**Hand-over after the visit to the field-robot workshop**

The customer is a small firm that builds machines to order for crop research stations, about twelve a year. It wants a wheeled field robot that carries cameras over wheat plots and handles ears and leaves with a six-axis arm. It sells as a premium instrument. Its own fitters build and repair it, so they must be able to open everything.

**Ground**
- It works from one 0.9 m lane beside plots 1.0 m wide. It must turn on the spot and shift sideways.
- Belly clearance: 230 mm.
- Speed: 1.5 m/s.
- It works on soft soil with 10 % slopes, and climbs and parks on a 15° loading ramp.

**Cameras**
- Every lens must cover the plot's full width, at any height from 0.9 to 1.35 m above ground.
- The camera head carries 2 kg.

**Arm**
- Payload 5 kg at the flange, reach 0.8 m.
- The customer's own tools fit ISO 9409-1-50-4-M6.
- The gripper supplied opens to 60 mm.

**Transport**
- Trailer bed 2.5 x 1.3 m, height 2.0 m, mass up to 260 kg.

**Supply and surroundings**
- 48 V, three hours of mixed work per charge.
- Dust, dew and light rain.
- Satellite antennas with 5/8-11 threads.

**Safety**
- Emergency stop on the machine and from a distance.
- Nothing rolls or drops when power fails, yet a dead robot can be pushed away.
- It survives bumping a post at 0.5 m/s.
- Finger gaps to ISO 13854 (25 mm) where the camera's movements end.

# The design

**Loads from lane, ramp and plot**

The design mass is 200 kg. A tally of the pieces estimates 229 kg, so I size for 236 kg with both payloads: 2,315 N, or 579 N a wheel.
- Soft soil at 10 %: 0.1 x 2,315 for rolling plus 230 for the slope = 460 N.
- Ramp: 2,315 x sin 15° = 599 N.
- Far edge of the plot: 450 + 1,000 = 1,450 mm from the robot's middle.

**Reaching the plot from one lane**

1. *A sideways boom on a lift column.* A gantry would need wheels in two lanes. Cameras on the arm would need about 1.45 m of reach, and that arm would carry 5 kg at the same lever. A boom needs only a light head at its end.

2. *A low chassis with the column near its middle.* The body is 1,030 x 680 mm and its deck stands at 606. The battery hangs between the wheels with its tray at 265 mm. The arm stands at the tail and the lidar at the front.

**Turning without tearing the lane**

3. *Four steered, driven wheels.* With skid steering, four wheels scrub sideways at 335 mm from the middle: 4 x 0.7 x 579 x 0.335 = 543 N m. The drives give 4 x 20 / 0.145 x 0.255 = 141 N m, or 317 at peak, so it would not turn. Steering ±95° allows turning on the spot and driving sideways.

4. *Gearless hub motors, 20 N m each.* Together they give 4 x 20 / 0.145 = 552 N against 460. The ramp uses part of the 45 N m peak. A 25 N m spring brake in each hub holds 690 N against 599. Three screws under the hub cap free a dead wheel.

5. *One leg inside each wheel*, milled from 6061. With 0.7 of the wheel load sideways at the ground, the section through the cable clip's holes sees 138 N m / 2,500 mm³ = 55 MPa. Two taper roller bearings carry the spindle. Turning a standing wheel takes about 0.7 x 579 x 0.092 / √8 = 13 N m, or about 21 on the lower side of a 10 % cross slope with boom and arm both out; the gear motor gives 25.

6. *The wheel cable flexes only in an energy chain.* Its radius is 75 mm, 7.5 diameters of the 10 mm cable. A steel tray under the floor guides it.

**Lifting and sweeping the cameras**

7. *Ball screw, lead 10.* About 21.4 kg moves, or 210 N. The 1.27 N m motor gives 2π x 1.27 / 0.01 = 798 N before losses; I rate it at 700. A belt on a 16 mm radius would need 3.3 N m and so a gearbox. The motor's brake holds the load. Its encoder counts whole turns, so the lift needs no zero sensor; one beside the carriage's wing would leave a finger only 5.5 of the 25 mm. The column is 800 travel + 150 carriage + 57 buffers + 30 top block = 1,037 mm of closed extrusion, because the head's acceleration far out twists it.

8. *Two size 15 rails.* The boom's overhang makes roughly 130 N m. Over blocks 88 mm apart on two rails that is 740 N a block, against 11.4 kN.

9. *Boom: a 6063 extrusion with two 10 mm steel rods rolled in.* The head runs on four grooved rollers, two of them eccentric to take out play. For a 35 N head 1.24 m beyond the clamps, the sag is F L³ / 3EI = 1.4 mm (I = 230,000 mm⁴); the boom's own weight adds about as much. A toothed belt drives it: 3 N m / 15.9 mm = 188 N. The drive pulley has its own bearings, so the gearhead's shaft carries torque only. The motor's brake holds the head, which only friction would keep in place on a slope.

**An arm the fitters can open**

10. *Own joints in two sizes instead of a complete bought arm.* It costs more assembly, but each joint unscrews and runs on 48 V. Each holds a strain wave reducer (100:1), frameless motor, brake and two encoders.

| Joint | Needs, arm stretched | Has |
|---|---|---|
| J2 (J1 and J3 alike) | 5 x 9.81 x 0.963 = 47 N m, plus about 75 for the links | 140 average, 204 peak; brake 3.2 x 100 = 320 |
| J4 (J5 and J6 alike) | 5 x 9.81 x 0.143 = 7 N m, plus about 2.5 | 14 average, 36 peak; brake 40 |

11. *Gripper:* two geared, printed fingers on a hobby servo. It comes off an adapter by three screws; the adapter's four screws then free the standard flange.

**Making twelve a year**

No dies, apart from simple extrusions.
- Frame: sawn S235 tube and laser-cut plate, welded. Threads that must match a pattern are cut through jigs, several after welding.
- Body: 5052 sheet, laser-cut and bent, so bends stay straight and few.
- Legs, carriage and end blocks: milled 6061. Hubs, spindles, axles and the arm's foot: turned.
- Joint housings and elbow: sand-cast A356, machined at the seats.
- Camera box, motor hood, joint caps and fingers: nylon powder printing, which allows ledges and cowls without tools.
- Bought: motors, reducers, bearings, rails, screw, belt, chains, cameras, lidar, battery, drivers.

**Power, cables and stops**

A 48 V, 30 Ah battery feeds everything through a 250 A switch and a 125 A fuse. Two contactors cut only the drives, so the computer stays alive after a stop. Two buttons and the radio handset open them; a safety relay also drops the wheel and lift brakes. One chain climbs the column and one lies on the boom. The arm's power and bus run through its hollow shafts; the gripper's cable is tied outside, with a loop at each joint.

**Assembly and service**

1. Weld the frame; drill and tap it in jigs.
2. Build steering units, legs and hubs aside; bolt them on.
3. Fit battery, electronics, deck and cover.
4. Build the column aside and stand it on the deck.
5. Slide the head on the boom, clamp the belt, fit the camera box, hang the boom.
6. Fit the chains, lidar, antennas, arm controller, stand and console. Screw arm plate, foot and J1 together aside, set them on the stand and add the arm outward.
7. Close shells, panels and bumpers last. They come off first for service. The battery tray slides off keyholes. Tyres are changed on the bench.

**Check against the brief**

- Lane 0.9 m: met. 756 mm over the side bars, about 805 with wheels turned; the boom's short end is 426 from the middle.
- Turning on the spot, moving sideways: met, ±95°. The body sweeps a circle of about 1.15 m and the boom one of 3.6 m, so it turns at the lane's end.
- Belly 230 mm: met, 265. The legs reach down to 105 beside the tyres.
- Speed 1.5 m/s: met, 790°/s x 145 mm = 2.0 m/s.
- Soil and 10 % slope: drive force met, 552 against 460 N; real soil to be tested. Stability to be tested: with boom and arm both out, I estimate the centre of mass 90 mm off the middle, and a 10 % cross slope adds about 60, of 255 to the wheels.
- Ramp: met on four wheels, 690 N holding; climbing needs the peak torque. On a twisted ramp missed: three wheels hold only 517 N, and the brakes need 599 x 0.145 / 3 = 29 N m each, and a fifth more because the mass is estimated and the three share it unevenly, so 35. The present brake fills the stator's hollow, so where a stronger one finds room has to be worked out. Sideways, as the trailer needs, with the boom downhill, the centre of mass comes 600 x tan 15° + 90 = 251 mm off, of 255, so the controller, which reads the slope from the inertial sensor, takes the ramp sideways only with the boom uphill.
- Plot width: met, the least-reaching lens gets to 1,563 mm.
- Lens height 0.9 to 1.35 m: met over the plot, 0.79 to 1.53. Over the deck the lowered head would hit the lidar, so the controller keeps it up.
- Head 2 kg: met, within the 35 N above: 35 x 1,240 x 25 / 230,000 = 5 MPa in the boom and about as much from its own weight, of 170.
- Arm 5 kg: met by the sums above, to be proved. Reach: met, 963 mm from the shoulder's axis to the flange. Flange: met, four M6 on 50 mm.
- Gripper 60 mm: met, 68 at the pads' inner edge.
- Trailer: met, 2,216 x 1,108 mm with the arm turned alongside the boom; height 1,807 over the traverse motor's hood with the lift up and the arm folded.
- Mass: met on the estimate, 229 of 260 kg, to be weighed.
- Three hours: to be tested. 1,440 Wh allows 430 W at 90 % discharge. Level soft soil at full speed takes 0.1 x 2,315 x 1.5 = 347 W before losses, so the buyer must say how much of the work is driving.
- Rain and dust: to be tested; the end panels have open vents, which need hoods if rain gets past the fans' filters.
- Antenna threads: met, 5/8-11 on both posts.
- Stops and pushing: met by two buttons, the handset and the hubs' screws; freeing the wheels needs a hex key.
- Power failure: met for wheels (the twisted ramp apart), lift, traverse and arm. Camera tilt and gripper have no brake, so whether the camera sags or the fingers let go is to be tested; if so, they need springs or brakes.
- Bump: missed beside the bumpers, to be tested on them. Four rubber mounts must take ½ x 229 x 0.5² = 29 J. The bumpers have no switches and cover about 415 of the body's 680 mm; a post beside them meets a sheet-metal corner. Sideways it is missed too: between brackets 510 mm apart the two side bars bend for good after 2 x ½ x 418 N x 3 mm = 1.3 J, so they need a stronger section on rubber mounts. The bumpers must span the 756 mm over the side bars, and as the robot also drives sideways, bumpers and side bars must both carry contact strips in the stop loops. How such wide bumpers bear a blow at their ends, far outside the mounts, and what stops the robot before it touches someone at 1.5 m/s have to be worked out.
- Finger gaps: met at the boom's ends, missed at the lift's. At its top the buffers leave 20 mm between carriage and top block, and only brushes close the 13 mm slots there, so these buffers need posts and the lift less travel. At its foot 26 mm remain beside the gussets, and 33 between their sloping edge and the carriage's wing above it as the wing comes down on its 37 mm rubber buffers. If these give by more than 9 mm, less than 25 remain: 33 - 0.92 x 9 = 25. The motor's 700 N and the weight press them with 910 / 402 = 2.3 MPa, about twice what 60 Shore rubber bears at that squeeze, so they need posts too; the gap is then to be measured with the motor pushing down. The boom's buffers stand on posts, which leave 25 mm even with the rubber flat. At the tip the post is 25 mm long; a bare buffer would stop the head 10 mm from the end block. At the short end it is 55 mm long, of which the head's shelf and the motor hood take up 30: 55 - 30 = 25, where a post of 45 would leave 15. The rollers run behind the head's plate, close to the rods, the clamps and the boom's zero sensor; whether a finger gets in there is to be tested.
- Cost: not costed.
- Opening everything: met with screws, but the joints' stators are glued in and change with their housings.

There is no suspension. On rough ground three wheels may carry the robot, with a quarter less drive: 414 N, so the soft slope then needs the peak torque.

The model below doesn't have the stronger wheel brakes, the wider bumpers with their contact strips, the stronger side bars, the posts under the lift's buffers or the means of stopping short of people. These hold up its release.

design.py (build123d, millimetres) builds the pieces and their assembly, and ends with product, the parts list, where each made piece names the folder of its shop programs. Its other words: bodies: what moves as one, the first standing still; joins: how the copies of a body hold; joints: a tree, each at 0 in the pose drawn; stops: copies that meet at the end of a range; couples: gears, screws, belts and cables; rolls: how it runs on the floor; cables: drawn only; order: each copy with the way it comes from, and how far; show: about six seconds of the product at work; along: threaded on before the wire is fixed; slings: cloth or cord fast to two bodies; bends: pressed aside as the other moves; yearly: how many are made in a year; spec: the ratings, loads, sizes and flows of such a product; drives: what moves each axis; tools: tool points with their payload; tolerances: datums, sizes and fits that matter, by piece. Part 1 of 6:

FILE: design.py
"""Wheat inspection robot: a four-wheel-steered chassis with a lift column, a camera boom and a six-axis arm.
x runs from the lidar to the tail, y along the boom, z up."""
import math
from collections import defaultdict
from functools import cache
from types import SimpleNamespace as Sizes

from build123d import *

# ---------------------------------------------------------------- body
HALF_LENGTH, HALF_WIDTH, CORNER_CUT = 515, 340, 100
SKIN, SKIN_RADIUS = 2, 3
EDGE_BREAK = 0.3  # on the cut edges of sheets and plates that a hand meets
SHELL_BOTTOM, SHELL_TOP, TRIM_TOP, TRIM_SQUEEZE, DECK = 345, 515, 530, 5, 606
COVER_INSET, BEVEL_ANGLE, BEVEL_LENGTH, WALL_ANGLE, WALL_LENGTH, SEAM = 44, 35, 32, 75, 60, 0.2
PANEL_Z, PANEL_WIDTH, PANEL_HEIGHT = 426, 92, 132
PANEL_SCREWS = [(u, v) for u in (-39, 39) for v in (-59, 59)]
BUMPER_Z, SLEEVE_LENGTH, BUMPER_T, MOUNT_D, MOUNT_H, MOUNT_STUD = 430, 28, 3, 25, 30, 18
BUMPER_SWEEP = 11  # its wings stay clear of the panel when the mounts give
BUMPER_SCREWS = [(u, v) for u in (-108, 108) for v in (-14, 14)]
BAR_D, BAR_WALL, BAR_LENGTH, BAR_Z, BAR_PITCH, BRACKET_X, BRACKET_SCREWS = 16, 1.5, 776, 425, 70, 255, (-10, 10)
LAMP_LENGTH, LAMP_V, LAMP_SCREWS, CHANNEL_HALF = 350, 28, (-150, 150), 205
LENS_V = 42
LIGHT_SLOTS, LED_HALF, LED_CHANNEL = ((0, 250, 11), (-250, 190, 4), (250, 190, 4)), 345, Sizes(w=24, inside=12, depth=8)  # slots by middle, length and width
TRAY_X, TRAY_Y, TRAY_BOTTOM = 170, 255, 265
KEYHOLE, HANDLE_PITCH, HANDLE_Z = 10, 96, 305
TRAY_NOTCH = Sizes(x=88, y=82, z=318, r=5)  # the tray's upper corners make way for the steering chains
SKID_FRONT, SKID_KNEE, SKID_BACK, SKID_HALF, SKID_BOTTOM = 484, 420, 300, 100, 280

# frame and what stands on its floor
FLOOR_BOTTOM, PLATE, TUBE, TUBE_WALL, TUBE_CORNER, DECK_T = 347, 4, 30, 3, 4, 6
FLOOR = FLOOR_BOTTOM + PLATE
LUG_T, PAD_T, BEAM_T = 6, 8, 10  # plates that take M6 and M8 threads
WELD_PLAY = 2  # on the hidden holes of panels that are screwed to welded plates; deck lugs, column beams, side lugs and bar brackets are drilled after welding
FRAME_TOP = DECK - SKIN - DECK_T
RAIL_Y, RAIL_LENGTH, UPRIGHT_TOP = 150, 900, 505
OUTRIGGER_LENGTH = HALF_WIDTH - SKIN - LUG_T - RAIL_Y - TUBE / 2
POST_X, CROSS_X = (-420, -205, 205, 420), (-240, -80, 300)
POST_LENGTH = FRAME_TOP - FLOOR - 2 * TUBE
STRUT_LENGTH = HALF_LENGTH - SKIN - LUG_T - POST_X[-1] - TUBE / 2
DECK_SCREWS = [(x, s * (RAIL_Y - TUBE)) for s in (-1, 1) for x in (-380, -195, 100, 380)]
DECK_WINDOWS = [(-345, -50, -250, -180), (0, 65, -250, -180), (110, 185, -250, -180), (-400, 115, 180, 245), (205, 400, 180, 245),
                (-310, -260, -115, 115), (-60, -5, -100, 65), (60, 190, -100, 65), (240, 400, -100, 60)]  # between the rails and the screws
BATTERY = Sizes(l=300, w=230, h=170)
BATTERY_TOP = TRAY_BOTTOM + SKIN + BATTERY.h
STRAP_X, BATTERY_PLAY, BATTERY_PAD_T, BATTERY_PAD_GAP = 170, 2, 3, 2
FAN, FAN_PITCH, FAN_DEPTH = 80, 71.5, 25
TRAY_SCREWS = [(x, s * (TRAY_Y + 13)) for x in (-65, 0, 65) for s in (-1, 1)]
SKID_SCREWS = [(x, y) for x in (SKID_FRONT + 12, SKID_BACK - 14) for y in (-70, 70)]
UNITS = {  # bought boxes with two ears: length, width, height, sockets, and where they stand
    "Wheel driver": (150, 90, 36, 6, [(-110, -215), (-110, 215)]),
    "Converter 24 V": (110, 74, 32, 3, [(95, -215)]),
    "Converter 12 V": (110, 74, 32, 3, [(95, 215)]),
    "Computer": (150, 190, 60, 11, [(-388, 0)]),
    "Lift driver": (100, 50, 40, 5, [(0, -302)]),
    "Brake chopper": (110, 50, 40, 2, [(-150, -302)]),
    "Safety relay": (90, 45, 36, 5, [(-150, 302)]),
    "Inertial sensor": (40, 40, 22, 1, [(-190, 45)]),
    "Contactor": (50, 45, 58, 3, [(240, -110), (112, -302)]),
    "Precharge relay": (50, 45, 36, 3, [(198, -302)]),
    "Low-voltage fuse block": (134, 50, 32, 8, [(0, 302)]),
    "Radio receiver": (84, 45, 28, 5, [(140, 302)]),
    "Drive fuse block": (50, 130, 36, 8, [(240, -20)]),
    "Fuse box": (50, 84, 36, 5, [(240, 89)]),
}
SOCKET_PITCH, SOCKET_H = 16, 9
EAR, EAR_T = 12, 4
CONTROLLER = Sizes(l=120, w=90, holes=[(u, v) for u in (-55, 55) for v in (-40, 40)], at=[(385, -58), (385, 58)], standoff=10,
                   sockets=[(u, v) for v in (-36, 36) for u in range(-40, 41, 20)] + [(-52, 0), (52, 0)])
BOARD_T = 1.6
TAIL_PORTS = {"Main switch": (-200, 385), "Stop button": (-200, 485), "Charging socket": (195, 485), "Network socket": (155, 485), "Aerial": (-155, 485)}
PORT_D = 22
MAIN_SWITCH = Sizes(d=50, depth=36, bush=8, stud=8, stud_length=18, pitch=25)  # its body stands behind the panel, with two studs for the lugs of 25 mm2 leads
GROMMETS = {  # by hole: the wall, and the place and diameter of each cable
    8: (3, [(0, 0, 4)]), 9: (DECK_T + SKIN, [(0, 0, 3)]), 11: (3, [(0, 0, 6)]),
    28: (DECK_T + SKIN, [(0, -7, 3), (0, 7, 3), (-6, 0, 5), (2, 0, 4)]), 30: (DECK_T + SKIN, [(0, -3, 6), (0, 4, 4), (-8, -5, 4), (-8, 5, 4)]),
    22: (DECK_T + SKIN, [(0, -5, 8), (0, 6, 4), (6, 2, 4)]), 29: (DECK_T + SKIN, [(0, -8, 5), (0, 1, 5), (0, 8, 4)])}

# ---------------------------------------------------------------- wheels and steering
WHEEL_X, WHEEL_Y, TYRE_R, TYRE_WIDTH, TREAD_BLOCKS = 335, 255, 145, 92, 30
RIM_R, RIM_HALF, BEAD_R, HUB_HALF, HUB_CAP_D = 82, 30, 90, 49, 116
LEG_WIDTH, LEG_NEAR, LEG_FAR, LEG_TOP, HEAD_T, HEAD_D, LEDGE = 80, 53, 75, 323, 20, 120, 3
LEG_SCREW_X, AXLE_PCD, AXLE_CAP_H, AXLE_CAP_SINK = (-30, -10, 10, 30), 48, 24, 6
# inside the hub and above the leg
MAGNET_OD, MAGNET_ID, STATOR_FROM, STATOR_TO, STATOR_BORE, RIM_PCD = 142, 129, -23, 21, 28, 153
WINDING, STATOR_ROOM, STATOR_SEAT, WEB_TO, STATOR_HUB_D, STATOR_HUB_TO = 4.5, 47, -14, -9, 44, 10
BRAKE_D, BRAKE_T, BRAKE_PCD, DISC_D, DISC_T, DISC_Z, DISC_PCD, DISC_FLANGE_T = 90, 33, 64, 80, 1.5, (12, 15.5, 19), 70, 4.5
AXLE_FLANGE_D, AXLE_FLANGE_T, AXLE_RECESS, AXLE_BORE, LEAD_HOLE, LEAD_HOLE_Z, STATOR_KEY = 60, 8, 8, 14, 11, -21, 22
AXLE_SEAL, SEAL_SHOULDER, SEAL_RAMP = Sizes(bore=40, d=52, w=7), 44.5, (1.6, 3.5)  # DIN 3760, with its lead-in of 25 degrees
COVER_POCKET_PCD, COVER_POCKET_D, COVER_POCKET_DEPTH = 104, 20, 14  # lighten the outer cover
COVER_SEAT, AXLE_JOURNAL = 46.98 / 2, 25.01 / 2  # radii for the 6005: N7 and k5
INNER_SEAT, INNER_JOURNAL, INNER_FACE = 54.98 / 2, 30.01 / 2, 29  # the same for the 6006
SPINDLE_PCD, HOUSING_PCD, SERVO_PCD = 52, 92, 70
CUP_SEAT, CONE_SEAT = 46.96 / 2, 25.02 / 2  # radii for the 32005: P7 and m5
HOUSING_BOTTOM, HOUSING_TOP, LOWER_CUP, UPPER_CUP, TAPER_T = 334, 416, 357, 385, 15
HOUSING_SEAT, HOUSING_FLANGE, BEAD_SQUEEZE, CAP_RING_Z = FLOOR + PAD_T, 9, 1.5, -3
GLAND = Sizes(x=300, y=112, thread=20, drop=18, reach=38)  # where a wheel's cable passes the floor
WHEEL_CABLE_D, LOOP_R, LAID_R = 10, 75, 40  # its least bend where the steering flexes it, and where it lies still
STEERING_CHAIN = Sizes(t=16, w=18, inside=12, links=24, pitch=17, gap=5)  # lies on its side, and stops at LOOP_R both ways
CHAIN_BRACKET = Sizes(l=20, rise=3, foot=2.5, holes=(-8, 12), offset=15, edge=5)  # holes: from its pivot, along the chain
LOOP_START = (-12, -78)  # the chain's pivot on the leg, with x toward the middle of the body
LOOP_ANGLE, LOOP_OUT, LOOP_END, LOOP_RUN = 60, 217, -38, 61.5  # its fixed run: direction, distance from the axis, pivot along it, and length with the wheel straight
LOOP_TRAY = Sizes(l=190, w=90, middle=29, play=1)
LOOP_Z = LEG_TOP + CHAIN_BRACKET.rise + STEERING_CHAIN.w / 2
LEG_CLIP_X, LEG_CLIP_Z, LEG_CLIP_TILT, LEG_BOW = 33, 250, 45, 78
STEER, STOP_R, STOP_PIN_D, STOP_PIN_LENGTH, STOP_PIN_DEPTH = 95, 50, 10, 35, 13

# ---------------------------------------------------------------- lift column, about the axis of its screw
COLUMN_X, COLUMN_HALF, COLUMN_TOP, COLUMN_BACK, COLUMN_FRONT = -159, 65, 1722, 35, -31
FOOT_TOP, FOOT_FLANGE, TOP_BLOCK, TOP_LID = 681, 14, 30, 4
SPINE_BACK, SPINE_HALF, SPINE_WALL = 80, 40, 3  # the hollow back of the column
LIFT_Z, LIFT_UP, CARRIAGE_HALF = 1453, 140, 75
FOOT_SCREW_X, FOOT_SCREW_Y = (-34, 50), (-84, 84)
FOOT_SCREWS = [(x, y) for x in FOOT_SCREW_X for y in FOOT_SCREW_Y]
GUSSET_T, GUSSET_TOP, FINGER_ROOM = 6, 755, 26  # ISO 13854 asks 25
GUSSET_SCREWS = [(-14, 650), (10, 650), (28, 715), (28, 743)]
SLOT_FROM, SLOT_TO, LIP_BACK, LIP_T = -17, -4, 1, 1.5
COLUMN_COVER_SCREWS = [(y, z) for y in (-28, 28) for z in (640, 1706)]
CHAIN = Sizes(x=21.5, y=-88, t=18, w=32, r=35, top=1709, fixed=790, moving=1400)
GUIDE_FROM, GUIDE_TO, GUIDE_SCREW_Z = 760, 1560, (830, 1180, 1530)
# inside the column
RAIL_SEAT, GUIDE_Y, GUIDE_H, GUIDE_LENGTH, GUIDE_PITCH, BLOCK_Z = 21, 42, 28, 1000, 60, 44
GUIDE_MID = FOOT_TOP + 6 + GUIDE_LENGTH / 2
RAIL_W, BED_W, BED_DEPTH, RETAINER_T, RETAINER_NOSE, RETAINER_NOSE_D = 15, 16, 2, 8, 0.5, 27.5
PORTS = [(x, s * y) for x, y in ((29, 55), (70, 31)) for s in (-1, 1)]  # the screws in both ends of the profile
COLUMN_PINS, PORT_SINK = [(27, s * GUIDE_Y) for s in (-1, 1)], 43
DIAMOND_PIN = Sizes(d=6, length=16, head=8, head_d=5.98, land=1, width=4.4)  # the second pin of each pair, in the column and the arm's foot; it takes up 0.05 each way
PIN_POSITION = 0.03  # of the reamed holes for these pairs
GUIDE_HOLES = [k * GUIDE_PITCH for k in range(-8, 9)]
BLOCK_HOLES = [(u, v) for u in (-13, 13) for v in (-13, 13)]
LEAD, NUT_PCD, RETAINER_PCD, BUFFER_Y = 10, 38, 40, 43
WING_FRONT, WING_Y, WING_SCREW_Z = -37, 77, (-42, 42)

# ---------------------------------------------------------------- boom, about the middle of its back face
SEAT_T, SEAT_FROM, SEAT_STEP, SEAT_TO, SEAT_HALF = 12, -250, 115, 365, 59
BOOM_X = COLUMN_X + WING_FRONT - SEAT_T
BOOM_FROM, BOOM_TO, BOOM_DEPTH, BOOM_HALF, ROD_D, ROD_X, ROD_Z = -360, 1726, 45, 22, 10, -38, 24
CLAMP_Y, CLAMP_LENGTH, CLAMP_DEPTH = (-210, 325), 70, 26
END_LENGTH, END_DEPTH, END_HALF, STRAP_SCREWS = 62, 64, 36, (-40, -16, 16, 40)
PULLEY_X, PULLEY_SET, PULLEY_TEETH, BELT_PITCH, BELT_W, BELT_T = -34, 32, 20, 5, 15, 1.6
IDLER_TRAVEL, DRAW_SCREW_Z, BOOM_WALL, ECCENTRIC = 4, 18, 7, 0.75
PULLEY_PITCH_R = PULLEY_TEETH * BELT_PITCH / math.tau
PULLEY_R = PULLEY_PITCH_R - 0.57  # HTD 5M
GEAR_PCD, GEAR_SPIGOT, GEAR_SHAFT, MOTOR_BOX_Z, MOTOR_BOX_H = 56, 4, Sizes(d=10, length=28, key=3, keyway=6.4, journal=12), 86, 128
QUILL = Sizes(d=17, collar=20, low=-26, relief=13.5, relief_to=2, hub=9, pin=3, pin_z=-14)  # carries the drive pulley
QUILL_TOP = END_HALF - GEAR_SPIGOT - 0.2  # which leaves its upper bearing 0.2 of end float
TRAY_FROM, TRAY_FLOOR, TRAY_SCREW_Y, TRAY_MID_X, CHAIN_FIXED_Y = 380, 3, (420, 900, 1300, 1670), -13, 640
HEAD_Y, HEAD_HALF, HEAD_BACK, HEAD_PLATE_T, ROLLER_Y, ROLLER_Z = 1595, 88, -51, 8, 50, 41
BOX_FRONT, BOX_HALF, BOX_BOTTOM, BOX_TOP, BOX_WALL = -144, HEAD_HALF, -34, 46, 3
BOX_SCREWS = [(y, z) for y in (-68, 68) for z in (-47, 56)]
LID_SCREWS = [(x, y) for x in (HEAD_BACK - HEAD_PLATE_T - 6, BOX_FRONT + 6) for y in (6 - BOX_HALF, BOX_HALF - 6)]
CLIP_TEETH, CLIP_SCREWS = 16, [(y, z) for y in (-30, -10, 10, 30) for z in (-12.5, 12.5)]
CLIP_HALF, PAD_HALF, WINDOW_HALF, CLIP_MOUNTS = CLIP_TEETH * BELT_PITCH / 2, 17.5, 58, [(y, z) for y in (-30, 30) for z in (-25, 25)]
HOOD_SCREWS, HATCH_SCREWS = [(y, z) for y in (-24, 48) for z in (12, MOTOR_BOX_H - 12)], [(y, z) for y in (-52, -10) for z in (-21, 21)]
COWL, OUTLET_Y, UPSTAND = Sizes(half=24, out=14, low=-26, eaves=32, wall=2, filter=12, ledge=1.5), range(52, 81, 7), 8
TILT_X, TILT_Z, SHELF_Z = -116, 20, 121
BUFFER_D, BUFFER_H, LONG_BUFFER, BUFFER_POST, TIP_POST = 12, 10, 37, 55, 25  # the posts leave room for a finger even with the rubber flat
HEAD_OUT = BOOM_TO - TIP_POST - BUFFER_H - HEAD_Y - HEAD_HALF
HEAD_IN = HEAD_Y - HEAD_HALF - BOOM_FROM - BUFFER_POST - BUFFER_H
RELAY_Y = -305

# ---------------------------------------------------------------- on the deck
MAST_X, MAST_BASE, MAST_HOOD, MAST_TOP, MAST_LID_T = -395, 39, 114, 140, 6
MAST_PLAN = [(-73, -50), (-38, -98), (100, -98), (100, 98), (-38, 98), (-73, 50)]
MAST_SCREWS = [(x, y) for x in (-18, 66) for y in (-62, 62)]
MAST_LID_SCREWS = [(x, y) for x in (-32, 88) for y in (-85, 85)]
LIDAR_D, LIDAR_SCREWS = 103, (-36, 36)
ANTENNAS, POST_HEIGHT, POST_STUD = [(-400, -238), (150, 200)], 80, 19
CONSOLE = Sizes(x=-42, y=-55, l=218, half=160, low=34, high=94, knee=148, crest=176, boss=14)
CONSOLE_SCREWS = [(x, y) for x in (16, 130) for y in (-140, 140)]
ROUTER_AT, HANDSET_AT = (70, 55), (72, -72)
STAND_FROM, STAND_TO, STAND_NEAR, STAND_FAR, STAND_TOP, STAND_T, STAND_FOOT, ARM_PLATE_T = 200, 460, -268, 110, 730, 3, 34, 12
STAND_SCREWS = [(x, y) for x in (225, 385) for y in (STAND_NEAR + 22, STAND_FAR - 22)]
ARM_PLATE_SCREWS = [(x, y) for x in (250, 435) for y in (-240, -20, 85)]
ARM_CONTROLLER = Sizes(at=(316, -79), l=210, w=290, h=108)
STOP_AT = (0, 212)  # behind the column, clear of the boom and the head
COVER_SCREWS = [(x, s * 272) for x in (-300, -20, 160) for s in (-1, 1)] + [(s * 448, y) for s in (-1, 1) for y in (-170, 170)]
DECK_WAYS = [(MAST_X + 30, 0, 30), (-128, -116, 29), (CONSOLE.x + ROUTER_AT[0], CONSOLE.y + ROUTER_AT[1], 28), *[(x + 28, y, 9) for x, y in ANTENNAS], (447, -79, 22)]  # cable holes

# ---------------------------------------------------------------- arm
ARM_X, ARM_Y, ARM_FOOT_D, ARM_FOOT_PCD = 340, -124, 149, 132
PLATE_CLIP, TOOL_CABLE_D, TOOL_PLUG = (ARM_X, ARM_Y + 105), 4, 36  # the tool's cable
TIE = Sizes(w=4.8, t=1.3, head=8, head_t=5.6, straight=14)  # the cable runs straight so far to each side of a tie
SHOULDER_HEIGHT, UPPER_ARM, FOREARM, FOREARM_OFFSET, TOOL_LENGTH = 152, 425, 395, 131, 100
AZIMUTH, UPPER_ARM_RISE, FOREARM_RISE, WRIST_RISE, TOOL_SWING = 3, 56, -49, 17, 10
UPPER_TUBE_D, FOREARM_TUBE_D, ARM_TUBE_WALL, ELBOW_R, ELBOW_LENGTH, ELBOW_WALL = 90, 75, 2.5, 53, 100, 5
# Each socket has two dowels, which carry its torque without play, eight screws, and an O-ring next to its shoulder
DOWEL_ANGLES, SOCKET_ANGLES, RECESS = (0, 180), [a + b for a in (0, 180) for b in (-45, -22.5, 22.5, 45)], 0.3
DOWEL_OVER = 0.01  # an m6 dowel is ground so much over its reamed hole
SOCKET_RING = Sizes(cord=1.5, z=-1.5, width=2, depth=1.2)  # squeezed by a fifth
BASE = Sizes(pcd=78, n=8, start=11.25, pin_start=78.75, flange=11, bore=60, access=92)  # the screws that draw J1's hub down on the foot
TUBE_BORING, GLUE_LINE, TUBE_PILOT, TUBE_PIN_Z = 0.3, 0.15, 3, 18  # at the ends of the arm's tubes
CAP_ROUND, CAP_NOTCH = 7, 6
RATIO, END_PLATE_T, GASKET_T, GASKET_GAP, STANDOFF = 100, 4, 0.5, 0.4, 8
# A joint lies along z, its output below and its cap above
LARGE = Sizes(name="Large", r=59, out=74, top=54, cap=19, branch_r=51, branch=64, socket_r=45, socket=12, m=4, play=0.1,
              spigot_bore=68, lock_m=5, lock_z=-6.5, dowel=(6, 16),
              seat=-49, flange_d=110, flange_t=9, flange_pcd=102, n=12, body_d=90, depth=27.5, face=21,
              output_d=76, output_pcd=57, shaft_d=35, bore=29, input_d=42, input_pcd=35.5,
              stator_d=85, gap_d=63, rotor_bore=51, stack_at=-8, stack=23, coil=5.5, room_d=94, hub_top=15.5,
              brake_d=74, brake_t=18, brake_pcd=64, flats_d=29, flats=26, bearing=(25, 37, 7), shaft_bore=20, tube=(17, 1.5), steady=(17, 23, 4), steady_at=24,
              spigot=6, lid_pcd=106, board_d=94, board_pcd=80, way=42, way_d=8, scallop=8, core=2, inlet=19, plug=8, window=(18, 38), tube_d=UPPER_TUBE_D, collar=26)
SMALL = Sizes(name="Small", r=40, out=56, top=38, cap=22, branch_r=35, branch=46, socket_r=30, socket=10, m=3, play=0.06,
              spigot_bore=49, lock_m=3, lock_z=-5.5, dowel=(4, 10),
              seat=-34, flange_d=70, flange_t=7, flange_pcd=64, n=8, body_d=54, depth=26, face=19,
              output_d=45, output_pcd=34, shaft_d=18, bore=14, input_d=28, input_pcd=23,
              stator_d=60, gap_d=43, rotor_bore=33, stack_at=3, stack=10, coil=4.5, room_d=64, hub_top=14.5,
              brake_d=45, brake_t=11, brake_pcd=37, flats_d=17, flats=15.4, bearing=(15, 24, 5), shaft_bore=12, tube=(10, 1.5), steady=(10, 15, 4), steady_at=8.5,
              spigot=4, lid_pcd=72, board_d=62, board_pcd=53, way=27, way_d=6.5, scallop=6.5, core=1.3, inlet=11, plug=6, window=(15, 26), tube_d=FOREARM_TUBE_D, collar=4)
COLLAR_LAP, WAY_ANGLES, INLET_ANGLE = 25, (0, 120, 240), 300  # ways for the bus, the motor's leads and the brake's; the board's socket for the bus from the hollow shaft
HUB_FLOOR, RING_STEP, MOTOR_RING_Z, OUTPUT_RING_Z, RING_T, READER_EAR = -2, 1, 0.5, 3.8, 2.5, 7.5
ADAPTER = Sizes(d=63, h=11, cup=73, plate=5, angles=(0, 90, 180))  # between the tool flange and the gripper
ADAPTER_PIN = (0, -25)
FINGER_Z, FINGER_T, FINGER_TIP, FINGER_MODULE, FINGER_TEETH, FINGER_OPEN, PIVOT_D = 58, 18, 92, 2, 18, 35, 10
FINGER_X = FINGER_MODULE * FINGER_TEETH / 2
FINGER_PAD_T, FINGER_SQUEEZE = 5, 1.5  # the servo runs on past the touch of the pads, through the play of gears and pivot
SERVO = Sizes(l=40.4, w=20, ears=54.5, ear_t=2.5, axis=10.1, up=10, down=26.7, spline=5.9, top=16, horn=20, horn_t=3.5, pcd=14)  # standard hobby servo with its disc horn
SERVO_HOLES = [(SERVO.axis - SERVO.l / 2 + u, v) for u in (-24.75, 24.75) for v in (-5, 5)]

# ---------------------------------------------------------------- screws
PITCH = {3: 0.5, 4: 0.7, 5: 0.8, 6: 1, 8: 1.25}
CLEAR = {3: 3.4, 4: 4.5, 5: 5.5, 6: 6.6, 8: 9}
CAP_HEAD = {3: 5.5, 4: 7, 5: 8.5, 6: 10, 8: 13}
KEY = {3: 2.5, 4: 3, 5: 4, 6: 5, 8: 6}
SUNK_HEAD, PILOT, PRESS_NUT_HOLE = 2.24, 2.4, 8.7


# ================================================================ features
X, Y, Z = Vector(1, 0, 0), Vector(0, 1, 0), Vector(0, 0, 1)
CUT, HANGING = Mode.SUBTRACT, (Align.CENTER, Align.CENTER, Align.MAX)
HERE = Location()


def polar(r, angle):
    return r * math.cos(math.radians(angle)), r * math.sin(math.radians(angle))


def tan(angle):
    return math.tan(math.radians(angle))


def facing(normal, points):
    """Places on a face: z points out of it."""
    return [Plane(origin=p, z_dir=normal).location for p in points]


def level(points, z, normal=Z):
    return facing(normal, [(x, y, z) for x, y in points])


def circle(pcd, n, z, normal=Z, start=0):
    return level([polar(pcd / 2, start + k * 360 / n) for k in range(n)], z, normal)


def radial(r, z, angles=SOCKET_ANGLES):
    return [Rot(0, 0, a) * Pos(r, 0, z) * Rot(0, 90, 0) for a in angles]


def lifted(places, by):
    return [p * Pos(0, 0, by) for p in places]


def rectangle(x0, x1, y0, y1, r=0):
    return [(x0, y0, r), (x1, y0, r), (x1, y1, r), (x0, y1, r)]


def mirrored(half):
    """A symmetric outline from its half at positive first coordinates."""
    return half + [(-p[0], *p[1:]) for p in reversed(half)]


def outline(plane, corners):
    """A sketch through corners (u, v) or (u, v, radius)."""
    with BuildSketch(plane) as sketch:
        Polygon(*[c[:2] for c in corners], align=None)
        for c in corners:
            if len(c) > 2 and c[2]:
                fillet(sketch.vertices().sort_by_distance((c[0], c[1], 0))[0], c[2])
    return sketch.sketch


def slab(plane, corners, thick, mode=Mode.ADD):
    extrude(outline(plane, corners), thick, dir=plane.z_dir, mode=mode)


def flat(z=0):
    return Plane.XY.offset(z)


def across(y=0):
    """The plane of x and z at y; it extrudes toward -y."""
    return Plane.XZ.offset(-y)


def along(x=0):
    """The plane of y and z at x; it extrudes toward +x."""
    return Plane.YZ.offset(x)


def block(x0, x1, y0, y1, z0, z1, mode=Mode.ADD):
    with Locations(((x0 + x1) / 2, (y0 + y1) / 2, (z0 + z1) / 2)):
        Box(abs(x1 - x0), abs(y1 - y0), abs(z1 - z0), mode=mode)


def disc(d, z0, z1, mode=Mode.ADD, at=HERE):
    with Locations(at * Pos(0, 0, (z0 + z1) / 2)):
        Cylinder(d / 2, abs(z1 - z0), mode=mode)


def spun(profile, mode=Mode.ADD, at=HERE):
    """Revolves corners (radius, z) about z."""
    plane = Plane(at * Plane.XZ.location)
    revolve(outline(plane, profile), Axis(plane.origin, plane.y_dir), mode=mode)


def sleeve(bore, d, z0, z1, edge=0):
    """A ring, with its outer edges broken."""
    outside = [(d / 2 - edge, z0), (d / 2, z0 + edge), (d / 2, z1 - edge), (d / 2 - edge, z1)] if edge else [(d / 2, z0), (d / 2, z1)]
    spun([(bore / 2, z0), *outside, (bore / 2, z1)])


def drilled(places, d, depth):
    with Locations(*places):
        Cylinder(d / 2, depth, align=HANGING, mode=CUT)


def tapped(places, m, depth):
    """Blind threads, drilled three pitches deeper."""
    drilled(places, m, depth)
    drilled(places, round(m - PITCH[m], 1), depth + 3 * PITCH[m])


def counterbored(places, m, depth, sink):
    drilled(places, CLEAR[m], depth)
    drilled(places, math.ceil(CAP_HEAD[m] + 0.5), sink)


def countersunk(places, m, depth):
    """For ISO 10642 heads."""
    drilled(places, CLEAR[m], depth)
    with Locations(*places):
        Cone(CLEAR[m] / 2, SUNK_HEAD * m / 2, (SUNK_HEAD * m - CLEAR[m]) / 2, align=HANGING, mode=CUT)


def lead_in(place, d, size=0.5):
    with Locations(place):
        Cone(d / 2, d / 2 + size, size, align=HANGING, mode=CUT)


def slots(plane, points, length, width, depth, angle=0):
    with BuildSketch(plane) as sketch:
        with Locations(*points):
            SlotOverall(length, width, rotation=angle)
    extrude(sketch.sketch, depth, dir=plane.z_dir, mode=CUT)


def break_edges(sheet, t, size, where=lambda edge: True, holes=False):
    """Chamfers the cut edges on both faces of a flat or bent sheet, and on request those of its round holes. Without a size it stays as the laser leaves it."""
    crosses = lambda edge: abs(edge.length - t) < 1e-3
    if size:
        cuts = {edge for face in sheet.faces() if any(map(crosses, face.edges())) for edge in face.edges()}
        chamfer([edge for edge in sheet.edges() if edge in cuts and where(edge) and not crosses(edge) and (holes or not edge.is_closed)], size)


def bent(edge, angle, t, r):
    """The plane of a sheet beyond a bend that starts on the x axis of edge; the sheet lies between z = 0 and t."""
    centre = t + r if angle > 0 else -r
    return Plane(edge.location * Pos(0, 0, centre) * Rot(angle, 0, 0) * Pos(0, 0, -centre))


def bend(edge, half, angle, t, r):
    """Adds that bend, half wide to each side, and gives the plane beyond it."""
    hinge = Axis(edge.from_local_coords((0, 0, t + r if angle > 0 else -r)), edge.x_dir * math.copysign(1, angle))
    revolve(outline(Plane(edge.origin, edge.x_dir, -edge.y_dir), rectangle(-half, half, 0, t)), hinge, abs(angle))
    return bent(edge, angle, t, r)


def onward(plane, length):
    return Plane(plane.location * Pos(0, length, 0))


def edge_plane(angle, distance, z=0):
    """The edge of a level sheet, with y pointing outward at that angle."""
    return Plane(Rot(0, 0, angle - 90) * Pos(0, distance, z))


def folded(path, t, r):
    """The section of a bent strip: its metal lies to the left of the path."""
    points = [Vector(*p) for p in path]
    ways = [(b - a).normalized() for a, b in zip(points, points[1:])]
    right, left = [], []
    for p, before, after in zip(points, ways[:1] + ways, ways + ways[-1:]):
        turn = before.cross(after).Z
        q = p + Z.cross(before + after) * (t / (1 + before.dot(after)))
        outer, inner = (r + t, r) if turn > 1e-6 else (r, r + t) if turn < -1e-6 else (0, 0)
        right.append((p.X, p.Y, outer))
        left.append((q.X, q.Y, inner))
    return right + left[::-1]


def octagon(inset, r=0):
    l, w, c = HALF_LENGTH - inset, HALF_WIDTH - inset, CORNER_CUT - inset * (2 - math.sqrt(2))
    return mirrored([(l - c, -w, r), (l, c - w, r), (l, w - c, r), (l - c, w, r)])


def side(angle):
    """The plane on the body's face that looks that way (x along, y up, z outward), and half the face's length."""
    if angle % 90:
        middle = Vector(math.copysign(HALF_LENGTH - CORNER_CUT / 2, polar(1, angle)[0]), math.copysign(HALF_WIDTH - CORNER_CUT / 2, polar(1, angle)[1]))
        half = CORNER_CUT / math.sqrt(2)
    else:
        middle = Vector(*polar(HALF_WIDTH if angle % 180 else HALF_LENGTH, angle))
        half = (HALF_LENGTH if angle % 180 else HALF_WIDTH) - CORNER_CUT
    normal = Vector(*polar(1, angle))
    return Plane(middle, Z.cross(normal), normal), half


# ================================================================ standard parts
@cache
def make_screw(kind, m, length):
    with BuildPart() as screw:
        tip = [(0, -length), (m * 0.38, -length), (m / 2, m * 0.12 - length)]
        if kind == "Cap":
            top, r = m, CAP_HEAD[m] / 2
            spun([*tip, (m / 2, 0), (r, 0), (r, 0.9 * m), (r - 0.1 * m, m), (0, m)])
        elif kind == "Countersunk":
            top, r = 0, SUNK_HEAD * m / 2
            spun([*tip, (m / 2, m / 2 - r), (r, 0), (0, 0)])
        elif kind == "Tapping":
            top = 2.2
            spun([(0, -length), (m / 2, m * 0.6 - length), (m / 2, 0), (2.8, 0), (2.8, 1.2), (1.8, top), (0, top)])
        else:
            top, r = 0.55 * m, 0.95 * m
            spun([*tip, (m / 2, 0), (r, 0), (r, 0.1 * m), (0.72 * m, 0.38 * m), (0.4 * m, top), (0, top)])
        key = KEY[m] if kind == "Cap" else 0.62 * m
        slab(flat(top), [polar(key / math.sqrt(3), a) for a in range(0, 360, 60)], -0.4 * m, CUT)
    return screw.part


def plain_ring(bore, d, z0, z1, edge=0):
    with BuildPart() as ring:
        sleeve(bore, d, z0, z1, edge)
    return ring.part


@cache
def make_inner_ring(bore, d, width):
    return plain_ring(bore, round(bore + 0.32 * (d - bore), 1), 0, width)


@cache
def make_outer_ring(bore, d, width):
    return plain_ring(round(bore + 0.32 * (d - bore), 1) + 0.2, d, 0, width, 0.3)


def make_set_screw():
    with BuildPart() as screw:
        spun([(0, -5), (1.5, -5), (2, -4.5), (2, 0), (0, 0)])
        slab(flat(), [polar(1.15, a) for a in range(0, 360, 60)], -2, CUT)
    return screw.part


def hex_nut(m, flats, height):
    with BuildPart() as nut:
        slab(flat(), [polar(flats / math.sqrt(3), a) for a in range(0, 360, 60)], height)
        disc(m, 0, height, CUT)
    return nut.part


def make_nut_m3():
    return hex_nut(3, 5.5, 2.4)


def make_lock_nut_m3():
    with BuildPart() as nut:
        add(make_nut_m3())
        sleeve(3, 5, 2.4, 4)
    return nut.part


def make_lock_nut_m8():
    with BuildPart() as nut:
        add(hex_nut(8, 13, 6.8))
        sleeve(8, 12, 6.8, 9.2)
    return nut.part


def make_press_nut_m6():
    with BuildPart() as nut:
        spun([(3, -0.9), (PRESS_NUT_HOLE / 2, -0.9), (PRESS_NUT_HOLE / 2, 0), (5.5, 0), (5.5, 4), (3, 4)])
    return nut.part


def parallel_key(size, length):
    """DIN 6885 A, lying along z on x = 0."""
    with BuildPart() as key:
        with BuildSketch(along()):
            SlotOverall(length, size, rotation=90)
        extrude(amount=size)
    return key.part


def lip_seal(bore, d, width):
    with BuildPart() as seal:
        lip = bore / 2 - 0.3
        spun([(lip, 0), (d / 2, 0), (d / 2, width), (d / 2 - 1.5, width), (d / 2 - 1.5, 2), (lip + 1.8, 2), (lip + 1.8, width - 1), (lip, width - 1)])
    return seal.part


@cache
def make_standoff(height, m=3, flats=5.5, stud=4):
    """Male below and female above."""
    with BuildPart() as standoff:
        slab(flat(), [polar(flats / math.sqrt(3), a) for a in range(0, 360, 60)], height)
        disc(m, -stud, 0)
        disc(m, height - 2 * m, height, CUT)
    return standoff.part


def dowel(d, length):
    with BuildPart() as pin:
        spun([(0, 0), (d / 2 - 0.5, 0), (d / 2, 0.8), (d / 2, length - 0.8), (d / 2 - 0.5, length), (0, length)])
    return pin.part


# P-clips, DIN 3016: the cable runs along y above x = 0, and the screw lies toward x
P_CLIP = Sizes(w=12, t=0.8, liner=1.5, lip=0.8, bend=1.5, hole=5.3, end=6, wide=14.4, foot=1.8)
WHEEL_CLIP = Sizes(name="Wheel clip", d=WHEEL_CABLE_D, screw=13, run=5.34, arc=285, grams=(5.4, 1.1))
TOOL_CLIP = Sizes(name="Tool clip", d=TOOL_CABLE_D, screw=11, run=3.21, arc=268, grams=(3.9, 0.5))


def clip_eye(clip):
    """The middle of the cable, from the clip's screw hole."""
    return -clip.screw, 0, clip.d / 2 + P_CLIP.liner + P_CLIP.t


def clip_band(clip):
    c, end, eye = P_CLIP, clip.screw + P_CLIP.end, clip_eye(clip)[2]
    r, knee, upper = eye - c.t / 2, c.bend + c.t / 2, c.foot - c.t / 2
    fall = math.degrees(math.asin((eye - upper - knee) / (r + knee)))
    x = polar(r + knee, fall)[0]
    with BuildPart() as band:
        with BuildLine(Plane.XZ) as path:
            Line((end, c.t / 2), (0, c.t / 2))
            CenterArc((0, eye), r, -90, -270 - fall)
            CenterArc((x, upper + knee), knee, 180 - fall, 90 + fall)
            Line((x, upper), (end, upper))
        with BuildSketch(Plane((end, 0, c.t / 2), Y, -X)):
            Rectangle(c.w, c.t)
        sweep(path=path.line)
        disc(c.hole, -1, c.foot + 1, CUT, Pos(clip.screw, 0))
        fillet(band.edges().filter_by(Axis.Z).group_by(Axis.X)[-1], 0.4 * c.w)
    return band.part


def clip_liner(clip):
    c = P_CLIP
    with BuildPart() as liner:
        with BuildSketch(Plane.YZ) as channel:  # grips the band's edges
            with Locations((0, (c.t + c.liner - c.lip) / 2)):
                Rectangle(c.wide, c.t + c.liner + c.lip)
            with Locations((0, c.t / 2)):
                Rectangle(c.w + 0.1, c.t + 0.1, mode=CUT)
            with Locations((0, -0.5)):
                Rectangle(c.w - 4, 1.2, mode=CUT)
        extrude(amount=clip.run)
        revolve(channel.sketch, Axis((0, 0, clip_eye(clip)[2]), Y), clip.arc)
        split(bisect_by=Plane.XY)  # the screw presses the lips flat on the face below
    return liner.part


def make_wheel_clip_band():
    return clip_band(WHEEL_CLIP)


def make_wheel_clip_liner():
    return clip_liner(WHEEL_CLIP)


def make_tool_clip_band():
    return clip_band(TOOL_CLIP)


def make_tool_clip_liner():
    return clip_liner(TOOL_CLIP)


def ear_holes(length):
    return [(s * (length + EAR) / 2, 0) for s in (-1, 1)]


def socket_row(length, width, count):
    row = [(k - (count - 1) / 2) * SOCKET_PITCH for k in range(count)]
    return [(u, 0) if length >= width else (0, u) for u in row]


@cache
def make_eared_box(length, width, height, sockets=0, fins=0):
    with BuildPart() as box:
        slab(flat(), rectangle(-length / 2, length / 2, -width / 2, width / 2, 4), height)
        slab(flat(), rectangle(-length / 2 - EAR, length / 2 + EAR, -12, 12, 3), EAR_T)
        drilled(level(ear_holes(length), EAR_T), CLEAR[4], EAR_T)
        if fins:
            with Locations((0, 0, height)):
                with GridLocations(0, (width - 10) / fins, 1, fins):
                    Box(length, (width - 10) / fins / 2, 10, mode=CUT)
        for x, y in socket_row(length, width, sockets):  # each with its plug, keyed by a cut corner
            slab(flat(height - 5), [(x - 7, y - 7), (x + 7, y - 7), (x + 7, y + 3), (x + 3, y + 7), (x - 7, y + 7)], 5 + SOCKET_H)
    return box.part


def axial_fan(size, depth, pitch, hole):
    with BuildPart() as fan:
        slab(flat(), rectangle(-size / 2, size / 2, -size / 2, size / 2, 3), depth)
        disc(size * 0.94, 0, depth, CUT)
        disc(size * 0.4, 0, depth - 1)
        for angle in (0, 90):
            with Locations(Rot(0, 0, angle) * Pos(0, 0, 1)):
                Box(size * 0.97, 2, 2)
        with Locations(*[Rot(0, 0, 360 * k / 7) * Pos(size * 0.31, 0, depth * 0.58) * Rot(35, 0, 0) for k in range(7)]):
            Box(size * 0.26, depth * 0.6, 1)
        drilled(circle(pitch * math.sqrt(2), 4, depth, start=45), hole, depth)
    return fan.part


@cache
def make_servo_case():
    s = SERVO
    with BuildPart() as case:
        slab(flat(-s.down), rectangle(s.axis - s.l, s.axis, -s.w / 2, s.w / 2, 1.5), s.down + s.up)
        block(s.axis - (s.l + s.ears) / 2, s.axis + (s.ears - s.l) / 2, -s.w / 2 + 1, s.w / 2 - 1, 0, s.ear_t)
        disc(13, s.up, s.up + 1.6)
        disc(s.spline + 0.2, s.up - 4, s.top, CUT)
        drilled(level(SERVO_HOLES, s.ear_t), 3.4, s.ear_t)
    return case.part


@cache
def make_servo_output():
    with BuildPart() as output:
        disc(SERVO.spline, SERVO.up - 3.9, SERVO.top + 1.5)
        disc(SERVO.horn, SERVO.top - SERVO.horn_t, SERVO.top)
        drilled(circle(SERVO.pcd, 4, SERVO.top), 3, SERVO.horn_t)
    return output.part


# ================================================================ frame: square tube and plate, MIG welded
CORNERS = [Pos(x * WHEEL_X, y * WHEEL_Y) * Rot(0, 0, 90 - 90 * y) for x in (-1, 1) for y in (-1, 1)]  # y points outward
STOP_LUGS = [polar(STOP_R, 90 + s * (STEER + 2 * math.degrees(math.asin((STOP_PIN_D + CAP_HEAD[8]) / 4 / STOP_R)))) for s in (1, -1)]  # screw heads that the leg's pin meets


def square_tube(length):
    with BuildPart() as tube:
        slab(along(-length / 2), rectangle(-TUBE / 2, TUBE / 2, -TUBE / 2, TUBE / 2, TUBE_CORNER), length)
        inner = TUBE / 2 - TUBE_WALL
        slab(along(-length / 2), rectangle(-inner, inner, -inner, inner, TUBE_CORNER - TUBE_WALL), length, CUT)
        drilled(facing(Y, [(0, TUBE / 2, 0)]), 3.4, TUBE_WALL + 1)  # vent
    return tube.part


def make_long_rail():
    return square_tube(RAIL_LENGTH)


def make_post():
    return square_tube(POST_LENGTH)


def make_cross_rail():
    return square_tube(2 * RAIL_Y - TUBE)


def make_outrigger():
    return square_tube(OUTRIGGER_LENGTH)


def make_bumper_strut():
    """Leads a bump from the end plate into a post, and so into both rails."""
    return square_tube(STRUT_LENGTH)


def make_floor_plate():
    with BuildPart() as plate:
        slab(flat(), octagon(SKIN + 0.5, 6), PLATE)
        x, y = BATTERY.l / 2 + BATTERY_PLAY, BATTERY.w / 2 + BATTERY_PLAY
        slab(flat(), rectangle(-x, x, -y, y, 3), PLATE, CUT)
        drilled([c * Pos(0, 0, PLATE) for c in CORNERS], 62, PLATE)
        drilled(level([(x * GLAND.x, y * GLAND.y) for x in (-1, 1) for y in (-1, 1)], PLATE), GLAND.thread + 0.5, PLATE)
        drilled([c * p for c in CORNERS for p in level(STOP_LUGS, PLATE)], CLEAR[8], PLATE)
        skids = [(s * x, y) for s in (-1, 1) for x, y in SKID_SCREWS]
        drilled(level(TRAY_SCREWS + skids + [(-STRAP_X, 0), (STRAP_X, 0)], PLATE), 4, PLATE)
        drilled(level([(x + u, y + v) for l, *_, places in UNITS.values() for x, y in places for u, v in ear_holes(l)], PLATE), 4, PLATE)
        drilled(level([(x + u, y + v) for x, y in CONTROLLER.at for u, v in CONTROLLER.holes], PLATE), 3, PLATE)
    return plate.part


def make_steering_pad():
    """Leads the wheel's load into the rail and the outrigger."""
    half = WHEEL_X - BRACKET_X - TUBE / 2
    with BuildPart() as pad:
        slab(flat(), rectangle(-half, half, RAIL_Y + TUBE / 2 - WHEEL_Y, 60, 6), PAD_T)
        disc(60.6, 0, PAD_T, CUT)
        drilled(circle(HOUSING_PCD, 4, PAD_T, start=45), 6, PAD_T)
        drilled(level(STOP_LUGS, PAD_T), 8, PAD_T)
    return pad.part


def make_deck_lug():
    with BuildPart() as lug:
        slab(flat(-PAD_T), rectangle(-TUBE / 2, TUBE / 2, -TUBE / 2, TUBE / 2, 2), PAD_T)
        drilled([HERE], 6, PAD_T)
    return lug.part


def make_column_beam():
    """Lies between two cross rails, and takes the screws of the column's foot."""
    with BuildPart() as beam:
        slab(flat(-BEAM_T), rectangle(CROSS_X[0] + TUBE / 2 - COLUMN_X, CROSS_X[1] - TUBE / 2 - COLUMN_X, -TUBE / 2, TUBE / 2, 2), BEAM_T)
        drilled(level([(x, 0) for x in FOOT_SCREW_X], 0), 8, BEAM_T)
    return beam.part


def upright(half, top, middle, t):
    """A plate that stands on the floor behind the shell, about the height middle."""
    slab(flat(), [(-half, FLOOR - middle), (half, FLOOR - middle), (half, top - middle, 5), (-half, top - middle, 5)], t)


def make_corner_plate():
    with BuildPart() as plate:
        upright(50, UPRIGHT_TOP, PANEL_Z, PLATE)
        slab(flat(), rectangle(-30, 30, -45, 45, 8), PLATE, CUT)
        drilled(level(PANEL_SCREWS, PLATE), 4, PLATE)
    return plate.part


def make_end_plate():
    """Stands on the floor, and spans the two bumper struts."""
    half, low, wing = RAIL_Y + TUBE / 2 + 5, FLOOR - BUMPER_Z, TUBE / 2 + 9
    with BuildPart() as plate:
        slab(flat(), mirrored([(half, low), (half, wing, 5), (FAN / 2 + 22, wing, 10), (FAN / 2 + 4, FAN / 2 + 4, 5)]), LUG_T)
        disc(FAN - 6, 0, LUG_T, CUT)
        for s in (-1, 1):
            slab(flat(), rectangle(*sorted((s * (FAN / 2 + 12), s * (half - 18))), low + 12, -wing - 4, 8), LUG_T, CUT)
        drilled(circle(FAN_PITCH * math.sqrt(2), 4, LUG_T, start=45), 4, LUG_T)
        drilled(level(BUMPER_SCREWS, LUG_T), 6, LUG_T)
    return plate.part


def make_side_lug():
    with BuildPart() as lug:
        upright(20, BAR_Z + 25, BAR_Z, LUG_T)
        drilled(level([(0, v) for v in BRACKET_SCREWS], LUG_T), 6, LUG_T)
    return lug.part

def make_loop_tray():
    """Hangs under the floor on two stitch welds, at the ends of its wall. It guides a steering chain, shields it from the tyre, and closes the battery tray's corner."""
    t, r, half = SKIN, SKIN_RADIUS, LOOP_TRAY.l / 2
    edge, width = STEERING_CHAIN.t / 2 + LOOP_TRAY.play - r, LOOP_TRAY.w - t - r
    with BuildPart() as tray:
        slab(flat(-t), mirrored([(half - width / tan(LOOP_ANGLE), edge - width, 10), (half, edge)]), t)
        wall = bend(edge_plane(90, edge, -t), half, 90, t, r)
        slab(wall, rectangle(-half, half, 0, FLOOR_BOTTOM - LEG_TOP - r), t)
        drilled(level([(s * (LOOP_END - LOOP_TRAY.middle + u), -CHAIN_BRACKET.offset) for s in (-1, 1) for u in CHAIN_BRACKET.holes], 0), CLEAR[3], t)  # for either hand
    return tray.part


def deck_threads():
    """What is screwed to the deck, by thread."""
    return {4: COVER_SCREWS + [(MAST_X + x, y) for x, y in MAST_SCREWS] + [(CONSOLE.x + x, CONSOLE.y + y) for x, y in CONSOLE_SCREWS]
            + [(ARM_CONTROLLER.at[0] + u, ARM_CONTROLLER.at[1] + v) for u, v in controller_ears()],
            6: STAND_SCREWS}


def controller_ears():
    return [(s * (ARM_CONTROLLER.l + EAR) / 2, s * 100) for s in (-1, 1)]


def deck_openings(t):
    slab(flat(), rectangle(COLUMN_X - 33, COLUMN_X + 44, -33, 33, 4), t, CUT)
    for x, y, d in DECK_WAYS:
        drilled(level([(x, y)], t), d, t)
    drilled(level([(COLUMN_X + x, y) for x, y in FOOT_SCREWS] + ANTENNAS, t), CLEAR[8], t)


def make_deck_plate():
    with BuildPart() as deck:
        slab(flat(), octagon(COVER_INSET + 8, 10), DECK_T)
        deck_openings(DECK_T)
        for window in DECK_WINDOWS:
            slab(flat(), rectangle(*window, 12), DECK_T, CUT)
        countersunk(level(DECK_SCREWS, DECK_T), 6, DECK_T)
        for m, points in deck_threads().items():
            drilled(level(points, DECK_T), m, DECK_T)
    return deck.part


# ================================================================ bodywork
def make_battery_tray(broken=EDGE_BREAK):
    t, r = SKIN, SKIN_RADIUS
    rise = FLOOR_BOTTOM - TRAY_BOTTOM - t - r
    x, y = TRAY_X - t - r, TRAY_Y - t - r
    notch, low = TRAY_NOTCH, TRAY_NOTCH.z - TRAY_BOTTOM - t - r
    with BuildPart() as tray:
        slab(flat(), rectangle(-x, x, -y, y), t)
        for angle in (0, 180):
            wall = bend(edge_plane(angle, x), y - 2, 90, t, r)
            slab(wall, mirrored([(y - 2, 0), (y - 2, low, r), (notch.y, low, notch.r), (notch.y, rise - 0.5, r)]), t)
        for angle in (90, 270):
            wall = bend(edge_plane(angle, y), x - 2, 90, t, r)
            slab(wall, mirrored([(x - 2, 0), (x - 2, 3), (TRAY_X, 3), (TRAY_X, low, r), (notch.x, low, notch.r), (notch.x, rise - t - r)]), t)
            lip = bend(onward(wall, rise - t - r), notch.x, -90, t, r)
            slab(lip, mirrored([(notch.x, 0), (notch.x, 20, 4)]), t)
        lips = FLOOR_BOTTOM - TRAY_BOTTOM  # keyholes: the tray hangs on its slackened screws until it is slid off them
        slots(flat(lips), [(u + KEYHOLE / 2, v) for u, v in TRAY_SCREWS], KEYHOLE + 4.8, 4.8, -t)
        drilled(level([(u + KEYHOLE, v) for u, v in TRAY_SCREWS], lips), 8.4, t)
        for s in (-1, 1):
            drilled(facing(X * s, [(s * TRAY_X, v * HANDLE_PITCH / 2, HANDLE_Z - TRAY_BOTTOM) for v in (-1, 1)]), CLEAR[4], t)
        break_edges(tray, t, broken)
    return tray.part


def make_tray_handle():
    half = HANDLE_PITCH / 2
    with BuildPart() as handle:
        slab(across(5), mirrored([(half + 5, 0), (half + 5, 32, 12)]), 10)
        slab(across(5), mirrored([(half - 5, 0), (half - 5, 24, 4)]), 10, CUT)
        drilled(level([(-half, 0), (half, 0)], 0, -Z), 4, 10)
    return handle.part


def make_battery_strap():
    top, x = BATTERY_TOP + BATTERY_PAD_GAP - FLOOR, BATTERY.l / 2 + 4
    with BuildPart() as strap:
        slab(across(20), folded([(-STRAP_X - 10, 0), (-x, 0), (-x, top), (x, top), (x, 0), (STRAP_X + 10, 0)], SKIN, SKIN_RADIUS), 40)
        drilled(level([(-STRAP_X, 0), (STRAP_X, 0)], SKIN), 4.8, SKIN)
    return strap.part


def make_battery_pad():
    with BuildPart() as pad:
        block(-100, 100, -20, 20, 0, BATTERY_PAD_T)
    return pad.part


def make_skid_pan():
    t, r, low = SKIN, SKIN_RADIUS, SKID_BOTTOM - FLOOR_BOTTOM
    path = [(SKID_FRONT + 22, 0), (SKID_FRONT - t, 0), (SKID_FRONT - t, low + t), (SKID_KNEE, low + t), (SKID_BACK, 0), (SKID_BACK - 26, 0)]
    with BuildPart() as pan:
        slab(across(SKID_HALF - 14), folded(path, t, r), 2 * SKID_HALF - 28)
        drilled(level(SKID_SCREWS, 0), 4.8, t)
    return pan.part


def make_skid_cheek():
    low = SKID_BOTTOM - FLOOR_BOTTOM
    with BuildPart() as cheek:
        slab(flat(), [(SKID_BACK - 6, -0.5), (SKID_BACK - 6, -4), (SKID_KNEE - 2, low - 3, 6), (SKID_FRONT + 3, low - 3, 6), (SKID_FRONT + 3, -0.5)], SKIN)
    return cheek.part


def make_side_shell(broken=EDGE_BREAK):
    """One flank with its two corners. It comes off outward, and opens the floor for service."""
    path = mirrored([(HALF_LENGTH - 0.5, HALF_WIDTH - CORNER_CUT + 0.5), (HALF_LENGTH - CORNER_CUT, HALF_WIDTH)])
    with BuildPart() as shell:
        slab(flat(SHELL_BOTTOM), folded(path, SKIN, SKIN_RADIUS), SHELL_TOP - SHELL_BOTTOM)
        for angle in (45, 135):
            face = onward(side(angle)[0], PANEL_Z)
            slab(face, rectangle(-30, 30, -45, 45, 8), -SKIN, CUT)
            drilled([face.location * Pos(u, v) for u, v in PANEL_SCREWS], CLEAR[4] + WELD_PLAY, SKIN)
        drilled([side(90)[0].location * Pos(u, BAR_Z + v) for u in (-BRACKET_X, BRACKET_X) for v in BRACKET_SCREWS], CLEAR[6] + WELD_PLAY, SKIN)
        break_edges(shell, SKIN, broken)
    return shell.part


def end_panel():
    half = HALF_WIDTH - CORNER_CUT - 2
    slab(flat(), rectangle(-half, half, SHELL_BOTTOM, SHELL_TOP, 1), -SKIN)
    slots(flat(), [(0, BUMPER_Z + v) for v in range(-24, 25, 12)], 60, 6, -SKIN)  # vents
    drilled(level([(u, BUMPER_Z + v) for u, v in BUMPER_SCREWS], 0), CLEAR[6] + WELD_PLAY, SKIN)


def make_nose_panel(broken=EDGE_BREAK):
    with BuildPart() as panel:
        end_panel()
        break_edges(panel, SKIN, broken)
    return panel.part


def make_tail_panel(broken=EDGE_BREAK):
    with BuildPart() as panel:
        end_panel()
        drilled(level(TAIL_PORTS.values(), 0), PORT_D + 0.4, SKIN)
        break_edges(panel, SKIN, broken)
    return panel.part


def make_corner_panel():
    u, v = PANEL_WIDTH / 2, PANEL_HEIGHT / 2
    with BuildPart() as panel:
        slab(flat(), mirrored([(u, -v, 4), (u, 16 - v), (u - 3, 20 - v), (u - 3, v - 20), (u, v - 16), (u, v, 4)]), SKIN)
        drilled(level(PANEL_SCREWS, SKIN), CLEAR[4], SKIN)
    return panel.part


def make_edge_trim():
    """Sticks to the cover's edge; the panels squeeze its sponge by a quarter."""
    with BuildPart() as trim:
        slab(flat(), octagon(-1, 6), TRIM_TOP - SHELL_TOP)
        slab(flat(), octagon(0.5, 5), -TRIM_SQUEEZE)
        slab(flat(-TRIM_SQUEEZE), octagon(7, 2), TRIM_TOP - SHELL_TOP + TRIM_SQUEEZE, CUT)
    return trim.part


def cover_planes(angle):
    """Inner faces of one flank of the top cover: the edge of its top, its bevel, and its wall; and the lengths of the last two."""
    first, second = ((SKIN_RADIUS + SKIN) * tan(a / 2) for a in (BEVEL_ANGLE, WALL_ANGLE - BEVEL_ANGLE))
    face = side(angle)[0]
    top = Plane(face.origin - face.z_dir * (COVER_INSET + first), -face.x_dir, Z)
    bevel = bent(top, -BEVEL_ANGLE, SKIN, SKIN_RADIUS)
    wall = bent(onward(bevel, BEVEL_LENGTH - first - second), BEVEL_ANGLE - WALL_ANGLE, SKIN, SKIN_RADIUS)
    return top, bevel, wall, BEVEL_LENGTH - first - second, WALL_LENGTH - second


def make_top_cover(broken=EDGE_BREAK):
    # Folded from one blank. Its eight corner seams are filled with sealant after coating, and drawn open
    with BuildPart() as cover:
        slab(flat(), octagon(COVER_INSET + (SKIN_RADIUS + SKIN) * tan(BEVEL_ANGLE / 2)), SKIN)
        for angle in range(0, 360, 45):
            face, half = side(angle)
            top, bevel, wall, bevel_length, wall_length = cover_planes(angle)
            width = lambda plane: half + (plane.origin - face.origin).dot(face.z_dir) * tan(22.5) - SEAM
            for edge, turn, flank, length in ((top, -BEVEL_ANGLE, bevel, bevel_length), (onward(bevel, bevel_length), BEVEL_ANGLE - WALL_ANGLE, wall, wall_length)):
                bend(edge, width(edge), turn, SKIN, SKIN_RADIUS)
                slab(flank, mirrored([(width(edge), 0), (width(onward(flank, length)), length)]), SKIN)
            if angle == 180:
                slab(wall, rectangle(-200, 200, LAMP_V - 20, LAMP_V + 20, 3), SKIN, CUT)
            if angle in (90, 270):
                for u, length, height in LIGHT_SLOTS:
                    slots(wall, [(u, LENS_V)], length, height, SKIN)
        deck_openings(SKIN)
        drilled(level([STOP_AT], SKIN), PORT_D + 0.4, SKIN)
        for m, points in deck_threads().items():
            drilled(level(points, SKIN), CLEAR[m], SKIN)
        break_edges(cover, SKIN, broken, lambda edge: edge.length > 10 * SKIN and edge.center().Z < 0)  # the straight edges of its flanks
    return cover.part


def make_lamp_channel():
    with BuildPart() as channel:
        slab(along(-CHANNEL_HALF), mirrored([(25, -20), (25, 0), (22, 0), (22, -17)]), 2 * CHANNEL_HALF)
        drilled(level([(u, 0) for u in LAMP_SCREWS], -17), CLEAR[4], 3)
        drilled(level([(0, 0)], -17), 9, 3)
    return channel.part


def make_lamp_end():
    """Closes the channel, so that rain stays out of the body."""
    with BuildPart() as end:
        slab(flat(), rectangle(-25, 25, -20, 0, 1), SKIN)
    return end.part


def make_light_bar():
    with BuildPart() as bar:
        slab(flat(), rectangle(-LAMP_LENGTH / 2, LAMP_LENGTH / 2, -15, 15, 3), 17)
        chamfer(bar.faces().sort_by(Axis.Z)[-1].edges(), 2)
        drilled(level([(u, 0) for u in LAMP_SCREWS], 0, -Z), 4, 8)
    return bar.part


def make_side_lens():
    with BuildPart() as lens:
        slab(flat(), mirrored([(140, -11, 2), (134, 11, 2)]), SKIN)
    return lens.part


def make_wing_lens():
    with BuildPart() as lens:
        slab(flat(), [(152, -5, 1), (352, -5, 4), (392, -30, 1), (396, -23, 1), (357, 5, 4), (148, 5, 1)], SKIN)
    return lens.part


def make_led_channel():
    """Its flanges stick to the inside of the cover, and the strip on its floor shines outward through the slots."""
    c = LED_CHANNEL
    half = [(c.inside / 2 + 1, -c.depth), (c.inside / 2 + 1, -1), (c.w / 2, -1), (c.w / 2, 0)]
    with BuildPart() as channel:
        slab(along(-LED_HALF - 5), mirrored(half), 2 * LED_HALF + 10)
        block(-LED_HALF - 5, LED_HALF + 5, -c.inside / 2, c.inside / 2, 1 - c.depth, 0, CUT)
    return channel.part


def make_led_strip():
    """Its adhesive back lies on z = 0."""
    with BuildPart() as strip:
        block(-LED_HALF, LED_HALF, -5, 5, 0, 2)
    return strip.part
